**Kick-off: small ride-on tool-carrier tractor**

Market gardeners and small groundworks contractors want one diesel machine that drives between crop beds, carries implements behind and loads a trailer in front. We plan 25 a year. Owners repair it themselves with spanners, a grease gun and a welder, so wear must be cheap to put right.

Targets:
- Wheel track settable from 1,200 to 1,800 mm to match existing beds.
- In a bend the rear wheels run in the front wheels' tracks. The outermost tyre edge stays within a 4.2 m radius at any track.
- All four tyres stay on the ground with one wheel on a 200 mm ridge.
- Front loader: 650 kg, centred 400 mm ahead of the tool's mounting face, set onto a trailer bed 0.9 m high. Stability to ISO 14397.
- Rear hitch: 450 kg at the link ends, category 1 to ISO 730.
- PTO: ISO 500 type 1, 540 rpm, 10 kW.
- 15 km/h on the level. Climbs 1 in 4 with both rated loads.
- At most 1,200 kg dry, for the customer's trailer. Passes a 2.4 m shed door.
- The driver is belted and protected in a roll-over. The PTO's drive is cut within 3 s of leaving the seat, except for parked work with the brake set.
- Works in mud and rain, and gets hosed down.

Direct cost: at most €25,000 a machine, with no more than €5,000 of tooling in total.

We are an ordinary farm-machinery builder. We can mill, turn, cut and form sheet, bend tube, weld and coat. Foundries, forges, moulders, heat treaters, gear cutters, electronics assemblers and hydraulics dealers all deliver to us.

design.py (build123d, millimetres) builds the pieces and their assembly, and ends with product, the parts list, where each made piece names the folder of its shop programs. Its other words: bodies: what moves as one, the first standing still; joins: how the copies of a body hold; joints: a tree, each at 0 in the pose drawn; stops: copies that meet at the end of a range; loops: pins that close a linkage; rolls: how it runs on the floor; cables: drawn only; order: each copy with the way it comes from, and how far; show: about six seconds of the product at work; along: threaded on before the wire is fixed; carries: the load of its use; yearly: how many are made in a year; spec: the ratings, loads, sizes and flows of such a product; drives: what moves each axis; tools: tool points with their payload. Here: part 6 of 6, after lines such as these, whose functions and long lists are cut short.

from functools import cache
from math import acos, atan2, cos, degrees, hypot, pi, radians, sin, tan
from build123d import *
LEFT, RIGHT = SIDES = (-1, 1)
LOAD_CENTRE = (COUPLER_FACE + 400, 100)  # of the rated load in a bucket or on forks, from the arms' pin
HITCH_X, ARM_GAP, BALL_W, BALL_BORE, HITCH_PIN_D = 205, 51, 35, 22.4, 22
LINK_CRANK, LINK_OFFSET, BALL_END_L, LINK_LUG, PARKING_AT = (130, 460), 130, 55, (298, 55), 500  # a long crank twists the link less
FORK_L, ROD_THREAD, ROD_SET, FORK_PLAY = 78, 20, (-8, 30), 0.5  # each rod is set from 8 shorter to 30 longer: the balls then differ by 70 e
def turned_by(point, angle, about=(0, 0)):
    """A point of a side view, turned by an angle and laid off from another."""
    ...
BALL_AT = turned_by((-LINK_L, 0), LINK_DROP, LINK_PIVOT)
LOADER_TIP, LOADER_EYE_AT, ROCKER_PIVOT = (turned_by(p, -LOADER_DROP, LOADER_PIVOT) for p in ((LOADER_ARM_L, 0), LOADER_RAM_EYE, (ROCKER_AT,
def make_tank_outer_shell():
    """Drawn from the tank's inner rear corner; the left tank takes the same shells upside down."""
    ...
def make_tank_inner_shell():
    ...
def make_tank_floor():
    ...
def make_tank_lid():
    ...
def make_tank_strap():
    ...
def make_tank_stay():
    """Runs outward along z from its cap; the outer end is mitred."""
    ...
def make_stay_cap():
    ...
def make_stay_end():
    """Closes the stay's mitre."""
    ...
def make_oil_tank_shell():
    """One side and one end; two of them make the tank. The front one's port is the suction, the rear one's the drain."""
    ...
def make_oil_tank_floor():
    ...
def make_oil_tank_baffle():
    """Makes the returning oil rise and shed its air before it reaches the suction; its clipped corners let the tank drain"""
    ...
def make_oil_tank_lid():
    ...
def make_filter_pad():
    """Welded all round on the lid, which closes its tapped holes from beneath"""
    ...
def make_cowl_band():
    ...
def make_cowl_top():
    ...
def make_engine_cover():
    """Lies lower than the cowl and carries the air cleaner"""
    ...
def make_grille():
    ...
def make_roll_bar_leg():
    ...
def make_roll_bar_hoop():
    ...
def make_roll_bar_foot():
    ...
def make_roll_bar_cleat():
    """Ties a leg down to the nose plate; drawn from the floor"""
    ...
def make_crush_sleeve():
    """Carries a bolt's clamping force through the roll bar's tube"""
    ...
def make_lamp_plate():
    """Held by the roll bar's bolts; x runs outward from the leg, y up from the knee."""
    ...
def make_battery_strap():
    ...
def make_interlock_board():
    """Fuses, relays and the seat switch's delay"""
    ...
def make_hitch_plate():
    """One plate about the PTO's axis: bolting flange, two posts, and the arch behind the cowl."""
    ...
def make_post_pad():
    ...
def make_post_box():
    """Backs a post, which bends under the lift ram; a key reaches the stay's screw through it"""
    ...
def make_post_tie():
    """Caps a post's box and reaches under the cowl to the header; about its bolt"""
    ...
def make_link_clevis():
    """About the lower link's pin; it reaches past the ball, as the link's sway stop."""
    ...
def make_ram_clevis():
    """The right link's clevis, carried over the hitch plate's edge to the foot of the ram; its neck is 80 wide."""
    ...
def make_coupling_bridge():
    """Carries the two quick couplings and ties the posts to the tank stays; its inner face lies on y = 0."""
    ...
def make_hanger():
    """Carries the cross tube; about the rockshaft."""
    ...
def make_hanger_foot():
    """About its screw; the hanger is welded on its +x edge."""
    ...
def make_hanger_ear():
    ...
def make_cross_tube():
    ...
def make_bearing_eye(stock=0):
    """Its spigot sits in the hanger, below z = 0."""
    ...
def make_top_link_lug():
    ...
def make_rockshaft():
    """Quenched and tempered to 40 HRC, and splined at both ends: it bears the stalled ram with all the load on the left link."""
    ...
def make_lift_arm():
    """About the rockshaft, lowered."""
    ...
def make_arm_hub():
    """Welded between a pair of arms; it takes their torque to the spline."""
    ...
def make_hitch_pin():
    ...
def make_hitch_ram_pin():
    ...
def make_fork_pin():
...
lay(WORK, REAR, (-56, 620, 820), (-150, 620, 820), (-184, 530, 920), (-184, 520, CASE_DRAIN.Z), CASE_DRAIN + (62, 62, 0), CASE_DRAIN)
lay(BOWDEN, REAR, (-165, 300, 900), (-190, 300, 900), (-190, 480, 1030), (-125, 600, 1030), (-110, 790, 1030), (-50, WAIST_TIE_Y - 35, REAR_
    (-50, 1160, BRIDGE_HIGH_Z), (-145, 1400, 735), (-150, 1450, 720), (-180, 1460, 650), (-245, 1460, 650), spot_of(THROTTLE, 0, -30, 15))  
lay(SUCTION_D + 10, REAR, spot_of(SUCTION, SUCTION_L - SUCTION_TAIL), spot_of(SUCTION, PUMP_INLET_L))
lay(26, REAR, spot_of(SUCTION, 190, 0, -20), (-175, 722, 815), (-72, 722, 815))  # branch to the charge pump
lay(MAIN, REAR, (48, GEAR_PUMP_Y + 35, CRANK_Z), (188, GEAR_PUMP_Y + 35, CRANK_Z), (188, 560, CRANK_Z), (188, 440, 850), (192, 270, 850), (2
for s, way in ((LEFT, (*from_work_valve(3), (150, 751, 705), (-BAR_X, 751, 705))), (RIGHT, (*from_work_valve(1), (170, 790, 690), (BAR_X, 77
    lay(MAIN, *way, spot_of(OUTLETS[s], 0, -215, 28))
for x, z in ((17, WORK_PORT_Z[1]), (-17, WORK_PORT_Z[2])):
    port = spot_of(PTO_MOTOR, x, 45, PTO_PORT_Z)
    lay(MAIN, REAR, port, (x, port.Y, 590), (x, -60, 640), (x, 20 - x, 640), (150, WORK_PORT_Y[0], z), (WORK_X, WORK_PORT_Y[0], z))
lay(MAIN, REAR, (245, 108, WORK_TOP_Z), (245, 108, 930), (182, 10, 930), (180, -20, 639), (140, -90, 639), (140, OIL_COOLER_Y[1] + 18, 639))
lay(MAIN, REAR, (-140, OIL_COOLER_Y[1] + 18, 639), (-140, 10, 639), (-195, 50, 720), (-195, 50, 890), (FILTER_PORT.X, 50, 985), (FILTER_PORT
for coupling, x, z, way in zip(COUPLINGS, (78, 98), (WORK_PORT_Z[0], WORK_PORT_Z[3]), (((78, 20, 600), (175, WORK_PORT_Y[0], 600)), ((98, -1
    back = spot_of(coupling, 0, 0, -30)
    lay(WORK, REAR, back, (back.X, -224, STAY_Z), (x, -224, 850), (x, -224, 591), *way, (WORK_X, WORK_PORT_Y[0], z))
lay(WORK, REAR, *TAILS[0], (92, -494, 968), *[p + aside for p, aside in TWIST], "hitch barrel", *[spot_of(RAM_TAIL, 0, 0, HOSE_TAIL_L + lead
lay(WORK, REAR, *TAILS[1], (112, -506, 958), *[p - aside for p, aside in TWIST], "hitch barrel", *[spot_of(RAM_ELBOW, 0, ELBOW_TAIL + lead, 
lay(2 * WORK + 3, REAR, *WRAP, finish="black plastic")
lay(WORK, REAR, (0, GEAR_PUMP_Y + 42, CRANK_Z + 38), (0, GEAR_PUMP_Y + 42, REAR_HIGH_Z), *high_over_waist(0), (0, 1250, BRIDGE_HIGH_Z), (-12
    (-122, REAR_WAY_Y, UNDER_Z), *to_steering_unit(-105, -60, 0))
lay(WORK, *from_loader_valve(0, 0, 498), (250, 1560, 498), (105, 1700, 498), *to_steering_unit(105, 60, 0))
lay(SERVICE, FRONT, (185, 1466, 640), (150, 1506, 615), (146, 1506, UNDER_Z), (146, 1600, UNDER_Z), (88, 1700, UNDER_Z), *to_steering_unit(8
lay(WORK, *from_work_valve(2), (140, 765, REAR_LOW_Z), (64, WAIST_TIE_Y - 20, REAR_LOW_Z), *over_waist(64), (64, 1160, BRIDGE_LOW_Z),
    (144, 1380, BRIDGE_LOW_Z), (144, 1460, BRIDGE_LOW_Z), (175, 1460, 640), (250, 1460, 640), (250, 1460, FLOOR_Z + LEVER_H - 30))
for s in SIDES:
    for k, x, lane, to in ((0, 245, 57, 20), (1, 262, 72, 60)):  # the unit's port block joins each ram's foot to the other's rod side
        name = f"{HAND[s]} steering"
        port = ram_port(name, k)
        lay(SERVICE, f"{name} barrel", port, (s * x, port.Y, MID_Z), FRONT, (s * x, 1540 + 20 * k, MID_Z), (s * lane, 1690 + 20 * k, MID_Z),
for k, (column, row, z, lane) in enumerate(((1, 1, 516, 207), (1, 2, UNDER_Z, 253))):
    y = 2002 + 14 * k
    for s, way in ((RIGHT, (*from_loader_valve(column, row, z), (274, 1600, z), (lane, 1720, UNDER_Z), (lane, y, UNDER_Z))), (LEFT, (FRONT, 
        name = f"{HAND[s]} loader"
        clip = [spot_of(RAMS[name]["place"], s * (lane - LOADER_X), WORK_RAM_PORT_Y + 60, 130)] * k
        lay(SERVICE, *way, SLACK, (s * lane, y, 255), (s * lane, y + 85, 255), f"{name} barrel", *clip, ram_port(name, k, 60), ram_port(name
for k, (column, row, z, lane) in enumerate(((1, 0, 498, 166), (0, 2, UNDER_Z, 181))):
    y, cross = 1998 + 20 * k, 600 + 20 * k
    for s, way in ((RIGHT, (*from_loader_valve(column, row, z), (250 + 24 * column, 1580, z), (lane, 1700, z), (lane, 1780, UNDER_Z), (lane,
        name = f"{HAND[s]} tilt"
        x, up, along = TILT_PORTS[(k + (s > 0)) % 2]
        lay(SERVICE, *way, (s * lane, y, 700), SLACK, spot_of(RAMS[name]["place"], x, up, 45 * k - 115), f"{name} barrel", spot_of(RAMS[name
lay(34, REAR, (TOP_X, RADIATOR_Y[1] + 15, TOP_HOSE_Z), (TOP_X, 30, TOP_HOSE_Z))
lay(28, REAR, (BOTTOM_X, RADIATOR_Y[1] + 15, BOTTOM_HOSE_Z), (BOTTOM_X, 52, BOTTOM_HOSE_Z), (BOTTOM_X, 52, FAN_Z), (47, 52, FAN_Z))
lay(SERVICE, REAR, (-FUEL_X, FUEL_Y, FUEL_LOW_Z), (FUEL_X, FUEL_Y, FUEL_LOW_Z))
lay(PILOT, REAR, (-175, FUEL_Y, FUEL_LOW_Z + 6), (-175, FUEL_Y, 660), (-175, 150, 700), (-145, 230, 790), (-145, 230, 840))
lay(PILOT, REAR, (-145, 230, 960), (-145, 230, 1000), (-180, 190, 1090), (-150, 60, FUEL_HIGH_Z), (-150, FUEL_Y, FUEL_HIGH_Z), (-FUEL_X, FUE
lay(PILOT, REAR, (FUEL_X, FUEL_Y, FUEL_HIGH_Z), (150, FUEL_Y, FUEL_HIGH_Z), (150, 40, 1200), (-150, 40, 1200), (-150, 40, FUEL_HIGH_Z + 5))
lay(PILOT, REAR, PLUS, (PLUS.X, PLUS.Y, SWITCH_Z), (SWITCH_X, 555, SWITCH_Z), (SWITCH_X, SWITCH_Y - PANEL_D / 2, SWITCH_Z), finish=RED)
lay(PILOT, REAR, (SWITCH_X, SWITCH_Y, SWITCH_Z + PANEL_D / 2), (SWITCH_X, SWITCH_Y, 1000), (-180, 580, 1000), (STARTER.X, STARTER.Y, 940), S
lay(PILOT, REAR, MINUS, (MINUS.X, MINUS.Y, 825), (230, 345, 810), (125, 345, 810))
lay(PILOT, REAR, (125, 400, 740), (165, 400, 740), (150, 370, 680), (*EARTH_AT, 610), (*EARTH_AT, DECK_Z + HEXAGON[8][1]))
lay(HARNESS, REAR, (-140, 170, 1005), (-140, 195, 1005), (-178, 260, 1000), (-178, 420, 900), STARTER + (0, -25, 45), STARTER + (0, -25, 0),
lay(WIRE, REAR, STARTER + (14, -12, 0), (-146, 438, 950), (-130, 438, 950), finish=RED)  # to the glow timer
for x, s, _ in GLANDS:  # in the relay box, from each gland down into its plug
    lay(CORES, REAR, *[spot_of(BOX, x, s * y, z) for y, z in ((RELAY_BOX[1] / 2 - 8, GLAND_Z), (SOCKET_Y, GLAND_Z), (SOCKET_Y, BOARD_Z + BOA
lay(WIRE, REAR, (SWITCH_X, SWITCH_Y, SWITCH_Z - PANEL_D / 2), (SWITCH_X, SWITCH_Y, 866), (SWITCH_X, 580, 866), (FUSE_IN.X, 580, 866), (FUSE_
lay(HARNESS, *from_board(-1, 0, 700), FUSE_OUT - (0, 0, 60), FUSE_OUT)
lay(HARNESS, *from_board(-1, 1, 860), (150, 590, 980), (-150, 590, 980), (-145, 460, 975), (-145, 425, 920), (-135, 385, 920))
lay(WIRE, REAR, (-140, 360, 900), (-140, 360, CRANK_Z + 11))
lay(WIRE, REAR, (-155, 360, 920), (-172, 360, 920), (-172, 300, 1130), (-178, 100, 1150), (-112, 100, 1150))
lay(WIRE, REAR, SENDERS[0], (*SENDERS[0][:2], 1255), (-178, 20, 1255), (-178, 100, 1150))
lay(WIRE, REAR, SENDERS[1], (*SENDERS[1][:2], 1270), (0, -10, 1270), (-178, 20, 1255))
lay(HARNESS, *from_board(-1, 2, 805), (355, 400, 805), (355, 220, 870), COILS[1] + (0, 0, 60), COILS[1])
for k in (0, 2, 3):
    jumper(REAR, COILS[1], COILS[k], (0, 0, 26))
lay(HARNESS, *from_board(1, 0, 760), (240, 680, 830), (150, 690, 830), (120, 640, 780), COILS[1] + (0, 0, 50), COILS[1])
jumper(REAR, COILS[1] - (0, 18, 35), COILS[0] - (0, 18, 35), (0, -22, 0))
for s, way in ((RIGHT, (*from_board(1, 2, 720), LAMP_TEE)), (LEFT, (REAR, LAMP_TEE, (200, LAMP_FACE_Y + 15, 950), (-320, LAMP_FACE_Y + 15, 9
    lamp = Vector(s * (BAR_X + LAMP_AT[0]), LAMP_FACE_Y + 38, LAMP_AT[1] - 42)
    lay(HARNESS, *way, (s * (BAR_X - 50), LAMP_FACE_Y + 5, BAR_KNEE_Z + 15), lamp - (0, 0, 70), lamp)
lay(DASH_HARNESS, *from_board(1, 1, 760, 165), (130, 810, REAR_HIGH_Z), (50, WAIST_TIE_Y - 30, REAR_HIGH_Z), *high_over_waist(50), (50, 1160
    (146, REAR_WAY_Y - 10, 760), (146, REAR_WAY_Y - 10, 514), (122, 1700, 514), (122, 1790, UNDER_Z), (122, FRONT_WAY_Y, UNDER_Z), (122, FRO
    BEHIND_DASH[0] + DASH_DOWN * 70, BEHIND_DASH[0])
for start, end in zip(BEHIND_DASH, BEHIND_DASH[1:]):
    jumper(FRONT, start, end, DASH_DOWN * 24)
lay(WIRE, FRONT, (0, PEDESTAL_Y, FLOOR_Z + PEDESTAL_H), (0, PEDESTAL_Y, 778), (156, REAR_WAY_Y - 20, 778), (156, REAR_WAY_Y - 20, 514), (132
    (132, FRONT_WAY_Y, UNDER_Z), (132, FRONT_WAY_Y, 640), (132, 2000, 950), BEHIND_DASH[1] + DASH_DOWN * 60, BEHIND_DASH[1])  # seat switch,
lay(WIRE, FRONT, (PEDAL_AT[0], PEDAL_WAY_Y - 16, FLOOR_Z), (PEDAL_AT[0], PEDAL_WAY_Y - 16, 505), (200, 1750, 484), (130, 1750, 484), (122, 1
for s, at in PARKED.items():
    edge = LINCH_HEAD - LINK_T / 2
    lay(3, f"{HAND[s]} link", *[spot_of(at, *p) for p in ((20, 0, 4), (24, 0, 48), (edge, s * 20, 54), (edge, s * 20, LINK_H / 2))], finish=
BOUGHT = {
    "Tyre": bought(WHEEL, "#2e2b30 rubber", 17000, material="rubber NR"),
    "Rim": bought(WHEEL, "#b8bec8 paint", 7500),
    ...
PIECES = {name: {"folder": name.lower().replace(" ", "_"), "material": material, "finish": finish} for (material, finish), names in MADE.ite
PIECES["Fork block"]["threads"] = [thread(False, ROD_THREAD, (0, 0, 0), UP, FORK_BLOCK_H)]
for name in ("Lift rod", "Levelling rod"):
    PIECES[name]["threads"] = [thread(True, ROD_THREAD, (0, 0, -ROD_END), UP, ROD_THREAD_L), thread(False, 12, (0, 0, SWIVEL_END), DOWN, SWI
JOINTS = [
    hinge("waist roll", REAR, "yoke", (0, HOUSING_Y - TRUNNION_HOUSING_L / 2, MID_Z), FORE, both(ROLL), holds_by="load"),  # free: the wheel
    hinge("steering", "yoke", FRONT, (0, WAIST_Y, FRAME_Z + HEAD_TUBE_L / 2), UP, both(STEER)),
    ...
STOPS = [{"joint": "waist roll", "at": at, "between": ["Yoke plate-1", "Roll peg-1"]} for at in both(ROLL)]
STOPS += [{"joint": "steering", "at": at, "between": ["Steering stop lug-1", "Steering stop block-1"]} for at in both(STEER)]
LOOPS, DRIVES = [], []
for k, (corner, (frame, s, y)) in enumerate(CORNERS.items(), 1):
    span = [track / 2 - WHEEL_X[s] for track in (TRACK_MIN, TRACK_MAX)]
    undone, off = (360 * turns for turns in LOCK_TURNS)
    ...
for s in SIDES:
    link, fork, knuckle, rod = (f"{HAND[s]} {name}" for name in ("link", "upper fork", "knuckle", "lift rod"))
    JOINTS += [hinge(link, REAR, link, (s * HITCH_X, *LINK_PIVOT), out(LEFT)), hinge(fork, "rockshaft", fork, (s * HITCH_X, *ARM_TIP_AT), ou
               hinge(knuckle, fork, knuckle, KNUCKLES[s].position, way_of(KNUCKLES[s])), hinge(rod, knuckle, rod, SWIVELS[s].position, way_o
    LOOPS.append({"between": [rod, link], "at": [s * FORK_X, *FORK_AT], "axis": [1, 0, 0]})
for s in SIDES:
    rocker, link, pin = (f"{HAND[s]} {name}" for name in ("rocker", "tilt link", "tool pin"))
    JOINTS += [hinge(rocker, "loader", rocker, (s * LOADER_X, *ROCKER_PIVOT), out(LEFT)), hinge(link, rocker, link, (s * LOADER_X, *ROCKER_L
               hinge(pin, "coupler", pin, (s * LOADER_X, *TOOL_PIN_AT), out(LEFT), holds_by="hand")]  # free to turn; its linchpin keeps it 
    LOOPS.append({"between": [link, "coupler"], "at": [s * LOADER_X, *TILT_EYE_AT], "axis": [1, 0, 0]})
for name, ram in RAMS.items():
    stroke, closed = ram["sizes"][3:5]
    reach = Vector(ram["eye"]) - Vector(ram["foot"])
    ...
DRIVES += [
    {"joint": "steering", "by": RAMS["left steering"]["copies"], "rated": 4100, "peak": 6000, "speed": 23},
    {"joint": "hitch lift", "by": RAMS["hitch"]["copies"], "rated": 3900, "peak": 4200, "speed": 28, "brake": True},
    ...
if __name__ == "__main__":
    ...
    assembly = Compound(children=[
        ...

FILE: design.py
        *[at * make_grille() for at in PLACES["Grille"]],  # Grille
        *[at * make_battery() for at in PLACES["Battery"]],  # Battery
        *[at * make_battery_strap() for at in PLACES["Battery strap"]],  # Battery strap
        *[at * make_key_switch() for at in PLACES["Main switch"]],  # Main switch
        *[at * make_panel_nut() for at in PLACES["Panel nut"]],  # Panel nut
        *[at * make_feed_fuse() for at in PLACES["Feed fuse"]],  # Feed fuse
        *[at * make_hex_bolt(6, 12) for at in PLACES["Bolt M6x12"]],  # Bolt M6x12
        *[at * make_relay_box() for at in PLACES["Relay box"]],  # Relay box
        *[at * make_cable_gland(16) for at in PLACES["Cable gland"]],  # Cable gland
        *[at * make_cable_gland(20) for at in PLACES["Harness gland"]],  # Harness gland
        *[at * make_interlock_board() for at in PLACES["Interlock board"]],  # Interlock board
        *[at * make_pan_screw(3, 8) for at in PLACES["Board screw"]],  # Board screw
        *[at * make_relay_box_lid() for at in PLACES["Relay box lid"]],  # Relay box lid
        *[at * make_pan_screw(4, 12) for at in PLACES["Lid screw"]],  # Lid screw
        *[at * make_tank_inner_shell() for at in PLACES["Tank inner shell"]],  # Tank inner shell
        *[at * make_tank_outer_shell() for at in PLACES["Tank outer shell"]],  # Tank outer shell
        *[at * make_tank_floor() for at in PLACES["Tank floor"]],  # Tank floor
        *[at * make_tank_lid() for at in PLACES["Tank lid"]],  # Tank lid
        *[at * make_filler_neck() for at in PLACES["Filler neck"]],  # Filler neck
        *[at * make_fuel_nipple() for at in PLACES["Fuel nipple"]],  # Fuel nipple
        *[at * make_tank_strap() for at in PLACES["Tank strap"]],  # Tank strap
        *[at * make_tank_stay() for at in PLACES["Tank stay"]],  # Tank stay
        *[at * make_stay_cap() for at in PLACES["Stay cap"]],  # Stay cap
        *[at * make_stay_end() for at in PLACES["Stay end"]],  # Stay end
        *[at * make_fuel_sender() for at in PLACES["Fuel sender"]],  # Fuel sender
        *[at * make_filler_cap() for at in PLACES["Filler cap"]],  # Filler cap
        *[at * make_hex_bolt(10, 20) for at in PLACES["Bolt M10x20"]],  # Bolt M10x20
        *[at * make_oil_tank_floor() for at in PLACES["Oil tank floor"]],  # Oil tank floor
        *[at * make_oil_tank_shell() for at in PLACES["Oil tank shell"]],  # Oil tank shell
        *[at * make_suction_nipple() for at in PLACES["Suction nipple"]],  # Suction nipple
        *[at * make_drain_boss() for at in PLACES["Drain boss"]],  # Drain boss
        *[at * make_oil_tank_baffle() for at in PLACES["Oil tank baffle"]],  # Oil tank baffle
        *[at * make_dipstick_cap() for at in PLACES["Dipstick cap"]],  # Dipstick cap
        *[at * make_oil_tank_lid() for at in PLACES["Oil tank lid"]],  # Oil tank lid
        *[at * make_filter_pad() for at in PLACES["Filter pad"]],  # Filter pad
        *[at * make_return_filter() for at in PLACES["Return filter"]],  # Return filter
        *[at * make_hex_bolt(6, 16) for at in PLACES["Bolt M6x16"]],  # Bolt M6x16
        *[at * make_engine_cover() for at in PLACES["Engine cover"]],  # Engine cover
        *[at * make_air_cleaner() for at in PLACES["Air cleaner"]],  # Air cleaner
        *[at * make_intake_hose() for at in PLACES["Intake hose"]],  # Intake hose
        *[at * make_hose_clip() for at in PLACES["Hose clip"]],  # Hose clip
        *[at * make_silencer() for at in PLACES["Silencer"]],  # Silencer
        *[at * make_hex_bolt(8, 25) for at in PLACES["Bolt M8x25"]],  # Bolt M8x25
        *[at * make_rain_cap() for at in PLACES["Rain cap"]],  # Rain cap
        *[at * make_roll_bar_foot() for at in PLACES["Roll bar foot"]],  # Roll bar foot
        *[at * make_roll_bar_leg() for at in PLACES["Roll bar leg"]],  # Roll bar leg
        *[at * make_roll_bar_cleat() for at in PLACES["Roll bar cleat"]],  # Roll bar cleat
        *[at * make_crush_sleeve() for at in PLACES["Crush sleeve"]],  # Crush sleeve
        *[at * make_lock_nut(12) for at in PLACES["Nut M12"]],  # Nut M12
        *[at * make_roll_bar_hoop() for at in PLACES["Roll bar hoop"]],  # Roll bar hoop
        *[at * make_lamp_plate() for at in PLACES["Lamp plate"]],  # Lamp plate
        *[at * make_work_lamp() for at in PLACES["Work lamp"]],  # Work lamp
        *[at * make_outlet_block() for at in PLACES["Outlet block"]],  # Outlet block
        *[at * make_return_block() for at in PLACES["Return block"]],  # Return block
        *[at * make_outlet_fitting() for at in PLACES["Outlet fitting"]],  # Outlet fitting
        *[at * make_hex_bolt(12, 100) for at in PLACES["Bolt M12x100"]],  # Bolt M12x100
        *[at * make_pto_stub() for at in PLACES["PTO stub"]],  # PTO stub
        *[at * make_bearing_outer() for at in PLACES["Bearing outer ring"]],  # Bearing outer ring
        *[at * make_bearing_inner() for at in PLACES["Bearing inner ring"]],  # Bearing inner ring
        *[at * make_bearing_spacer() for at in PLACES["Bearing spacer"]],  # Bearing spacer
        *[at * make_pto_housing() for at in PLACES["PTO housing"]],  # PTO housing
        *[at * make_pto_cover() for at in PLACES["PTO cover"]],  # PTO cover
        *[at * make_cap_screw(5, 20) for at in PLACES["Screw M5x20"]],  # Screw M5x20
        *[at * make_shaft_seal() for at in PLACES["Shaft seal"]],  # Shaft seal
        *[at * make_pto_motor() for at in PLACES["PTO motor"]],  # PTO motor
        *[at * make_pto_motor_shaft() for at in PLACES["PTO motor shaft"]],  # PTO motor shaft
        *[at * make_hitch_plate() for at in PLACES["Hitch plate"]],  # Hitch plate
        *[at * make_post_pad() for at in PLACES["Post pad"]],  # Post pad
        *[at * make_pto_shield() for at in PLACES["PTO shield"]],  # PTO shield
        *[at * make_post_box() for at in PLACES["Post box"]],  # Post box
        *[at * make_post_tie() for at in PLACES["Post tie"]],  # Post tie
        *[at * make_link_clevis() for at in PLACES["Link clevis"]],  # Link clevis
        *[at * make_ram_clevis() for at in PLACES["Ram clevis"]],  # Ram clevis
        *[at * make_hanger_ear() for at in PLACES["Hanger ear"]],  # Hanger ear
        *[at * make_coupling_bridge() for at in PLACES["Coupling bridge"]],  # Coupling bridge
        *[at * make_cap_screw(8, 65) for at in PLACES["Screw M8x65"]],  # Screw M8x65
        *[at * make_washer() for at in PLACES["Washer"]],  # Washer
        *[at * make_hex_bolt(16, 35) for at in PLACES["Hitch bolt"]],  # Hitch bolt

        *[at * make_cap_screw(10, 16) for at in PLACES["Screw M10x16"]],  # Screw M10x16
        *[at * make_cowl_band() for at in PLACES["Cowl band"]],  # Cowl band
        *[at * make_cowl_top() for at in PLACES["Cowl top"]],  # Cowl top
        *[at * make_hitch_ram_barrel() for at in PLACES["Hitch ram barrel"]],  # Hitch ram barrel
        *[at * make_hitch_ram_rod() for at in PLACES["Hitch ram rod"]],  # Hitch ram rod
        *[at * make_hitch_ram_pin() for at in PLACES["Hitch ram pin"]],  # Hitch ram pin
        *[at * make_linchpin() for at in PLACES["Linchpin"]],  # Linchpin
        *[at * make_hose_tail() for at in PLACES["Hose tail"]],  # Hose tail
        *[at * make_cross_tube() for at in PLACES["Cross tube"]],  # Cross tube
        *[at * make_top_link_lug() for at in PLACES["Top link lug"]],  # Top link lug
        *[at * make_hanger() for at in PLACES["Hanger"]],  # Hanger
        *[at * make_bearing_eye() for at in PLACES["Bearing eye"]],  # Bearing eye
        *[at * make_hanger_foot() for at in PLACES["Hanger foot"]],  # Hanger foot
        *[at * make_rockshaft() for at in PLACES["Rockshaft"]],  # Rockshaft
        *[at * make_arm_hub() for at in PLACES["Arm hub"]],  # Arm hub
        *[at * make_lift_arm() for at in PLACES["Lift arm"]],  # Lift arm
        *[at * make_cap_screw(12, 25) for at in PLACES["Screw M12x25"]],  # Screw M12x25
        *[at * make_fitted_bolt() for at in PLACES["Fitted bolt"]],  # Fitted bolt
        *[at * make_lock_nut(20) for at in PLACES["Nut M20"]],  # Nut M20
        *[at * make_quick_coupling() for at in PLACES["Quick coupling"]],  # Quick coupling
        *[at * make_coupling_plug() for at in PLACES["Coupling plug"]],  # Coupling plug
        *[at * make_lower_link() for at in PLACES["Lower link"]],  # Lower link
        *[at * make_ball_end() for at in PLACES["Ball end"]],  # Ball end
        *[at * make_hitch_ball() for at in PLACES["Hitch ball"]],  # Hitch ball
        *[at * make_link_lug() for at in PLACES["Link lug"]],  # Link lug
        *[at * make_implement_linchpin() for at in PLACES["Implement linchpin"]],  # Implement linchpin
        *[at * make_hitch_pin() for at in PLACES["Hitch pin"]],  # Hitch pin
        *[at * make_lift_rod() for at in PLACES["Lift rod"]],  # Lift rod
        *[at * make_fork_block() for at in PLACES["Fork block"]],  # Fork block
        *[at * make_upper_strap() for at in PLACES["Upper strap"]],  # Upper strap
        *[at * make_knuckle_tongue() for at in PLACES["Knuckle tongue"]],  # Knuckle tongue
        *[at * make_knuckle_strap() for at in PLACES["Knuckle strap"]],  # Knuckle strap
        *[at * make_lower_strap() for at in PLACES["Lower strap"]],  # Lower strap
        *[at * make_fork_pin() for at in PLACES["Fork pin"]],  # Fork pin
        *[at * make_levelling_rod() for at in PLACES["Levelling rod"]],  # Levelling rod
        *[at * make_thin_nut(ROD_THREAD) for at in PLACES["Lock nut"]],  # Lock nut
        *[at * make_swivel_block() for at in PLACES["Swivel block"]],  # Swivel block
        *[at * make_swivel_washer() for at in PLACES["Swivel washer"]],  # Swivel washer
        *[at * make_seat() for at in PLACES["Seat"]],  # Seat
        *[at * make_loader_valve() for at in PLACES["Loader valve"]],  # Loader valve
        *[at * make_throttle_housing() for at in PLACES["Throttle housing"]],  # Throttle housing
        *[at * make_throttle_lever() for at in PLACES["Throttle lever"]],  # Throttle lever
        *[at * make_pedal_valve() for at in PLACES["Pedal valve"]],  # Pedal valve
        *[at * make_treadle() for at in PLACES["Treadle"]],  # Treadle
        *[at * make_steering_unit() for at in PLACES["Steering unit"]],  # Steering unit
        *[at * make_steering_column() for at in PLACES["Steering column"]],  # Steering column
        *[at * make_steering_wheel() for at in PLACES["Steering wheel"]],  # Steering wheel
        *[at * make_instrument() for at in PLACES["Instrument"]],  # Instrument
        *[at * make_instrument_nut() for at in PLACES["Instrument nut"]],  # Instrument nut
        *[at * make_key_switch() for at in PLACES["Key switch"]],  # Key switch
        *[at * make_stop_button() for at in PLACES["Stop button"]],  # Stop button
        *[at * make_selector_switch() for at in PLACES["Selector switch"]],  # Selector switch
        *[at * make_loader_tie() for at in PLACES["Loader tie"]],  # Loader tie
        *[at * make_loader_arm() for at in PLACES["Loader arm"]],  # Loader arm
        *[at * make_lift_lug() for at in PLACES["Lift lug"]],  # Lift lug
        *[at * make_loader_boss() for at in PLACES["Loader boss"]],  # Loader boss
        *[at * make_loader_bush() for at in PLACES["Loader bush"]],  # Loader bush
        *[at * make_coupler_tube() for at in PLACES["Coupler tube"]],  # Coupler tube
        *[at * make_coupler_rib() for at in PLACES["Coupler rib"]],  # Coupler rib
        *[at * make_rocker_stay() for at in PLACES["Rocker stay"]],  # Rocker stay
        *[at * make_rocker_plate() for at in PLACES["Rocker plate"]],  # Rocker plate
        *[at * make_tilt_link() for at in PLACES["Tilt link"]],  # Tilt link
        *[at * make_tilt_ram_barrel() for at in PLACES["Tilt ram barrel"]],  # Tilt ram barrel
        *[at * make_tilt_ram_rod() for at in PLACES["Tilt ram rod"]],  # Tilt ram rod
        *[at * make_rim() for at in PLACES["Rim"]],  # Rim
        *[at * make_tyre() for at in PLACES["Tyre"]],  # Tyre
        *[at * make_hex_bolt(16, 25) for at in PLACES["Wheel bolt"]],  # Wheel bolt
    ])

product = {
    "name": "MacTrac articulated tool carrier",
    "yearly": 25,
    "pieces": {**PIECES, **BOUGHT},
    "bodies": BODIES,
    "joins": JOINS,
    "joints": JOINTS,
    "stops": STOPS,
    "loops": LOOPS,
    "drives": DRIVES,
    "rolls": {"along": list(FORE), "wheels": [[f"{corner} wheel", f"Tyre-{k}"] for k, corner in enumerate(CORNERS, 1)]},
    "tools": [*[{"on": f"Hitch ball-{k}", "at": [s * (HITCH_X + LINK_OFFSET), *BALL_AT], "payload_kg": 225} for s, k in zip(SIDES, (2, 4))],
              {"on": "Coupler tube-2", "at": [0, *turned_by(LOAD_CENTRE, 0, LOADER_TIP)], "payload_kg": 650}],
    "carries": [{"on": ["Seat-1"], "newtons": 1000}, {"on": ["Ball end-2", "Ball end-4"], "newtons": 4400}, {"on": ["Coupler tube-2"], "newtons": 6400}],
    # Supply: one rail of 12 V from the battery (55 Ah, 500 A) and the alternator (60 A); minus on the engine block and the frame.
    #   Battery, 25 mm2, main switch (150 A), 25 mm2, starter (1.2 kW, 140 A) and on to the alternator (10 mm2) and the glow timer (40 A, its own fuse).
    #   Main switch, feed fuse (30 A), 2 x 4 mm2, interlock board J1 (XT60, 21 A at most); the minus core ends on the frame, under the fuse holder's bolt.
    # Dash harness, J2 (F1, 3 A): key and stop button feed K1, which stays in while the seat is taken (and for 2 s after) or the parking brake is set;
    #   key, neutral switch and the PTO selector's off contact pull K2; selectors for lamps, range, outlet, PTO, hitch and parking brake; instrument.
    #   K3 holds itself once the PTO selector is turned to start, and stays out after K1 has dropped.
    #   All that K1 (16 A) feeds is on F4 (15 A) and on cores of 1.5 mm2: six coils at once, 10.8 A at the alternator's 14.4 V.
    # Engine harness, J3: fuel solenoid (1.5 A) and the glow timer's input from K1, starter solenoid (8 A, briefly) from K2 (F2, 15 A);
    #   temperature, oil pressure, the two fuel senders in series, and the alternator's D+ and W (charge lamp, engine speed) to the instrument.
    # Work manifold, J4: PTO coil from K3; hitch lift, hitch float and outlet coils from their selectors, which K1 feeds (1.5 A each).
    # Traction manifold, J5: range coil and brake release coil from their selectors, which K1 feeds (1.5 A each).
    # Lamps, J6 (F3, 7.5 A): 2 x 2 A from K4.
    # The stop button drops K1 at once: the engine stops, the PTO, outlet and hitch valves close, and the springs set all four brakes.
    # The hand throttle sets the engine from 900 to 2900 rpm. Oil drives every axis, and no encoder is fitted: the drive pump feeds the wheel motors (88 l/min, 250 bar),
    #   the gear pump's first section the PTO motor, outlet and hitch ram (62 l/min, 195 bar), its second the steering and loader rams (22 l/min, 175 bar).
    "cables": CABLES,
    "order": ORDER,
    "show": [
        {"move": {"throttle": 20, "hitch lift": 60, "loader lift": 12, "left tilt ram stroke": -95, "fan": 720}, "seconds": 1.2},
        {"move": {"drive pedal": 10, "roll": 900, "pto": 720, "fan": 1440}, "seconds": 1.4},
        {"move": {"drive pedal": 0, "steering": 32, "steering wheel": 660, "loader lift": 76, "left tilt ram stroke": -60, "pto": 1440, "fan": 2160}, "seconds": 1.5},
        {"move": {"left tilt ram stroke": 185, "pto": 1800, "fan": 2520}, "seconds": 1},
        {"move": {"steering": -25, "steering wheel": -520, "loader lift": 25, "left tilt ram stroke": 0, "pto": 2520, "fan": 3240}, "seconds": 1.5},
        {"move": {"throttle": 0, "steering": 0, "steering wheel": 0, "hitch lift": 0, "loader lift": 0, "pto": 2880, "fan": 3600}, "seconds": 1.2},
    ],
    "spec": {"grams": 995000, "volts": 12},
}
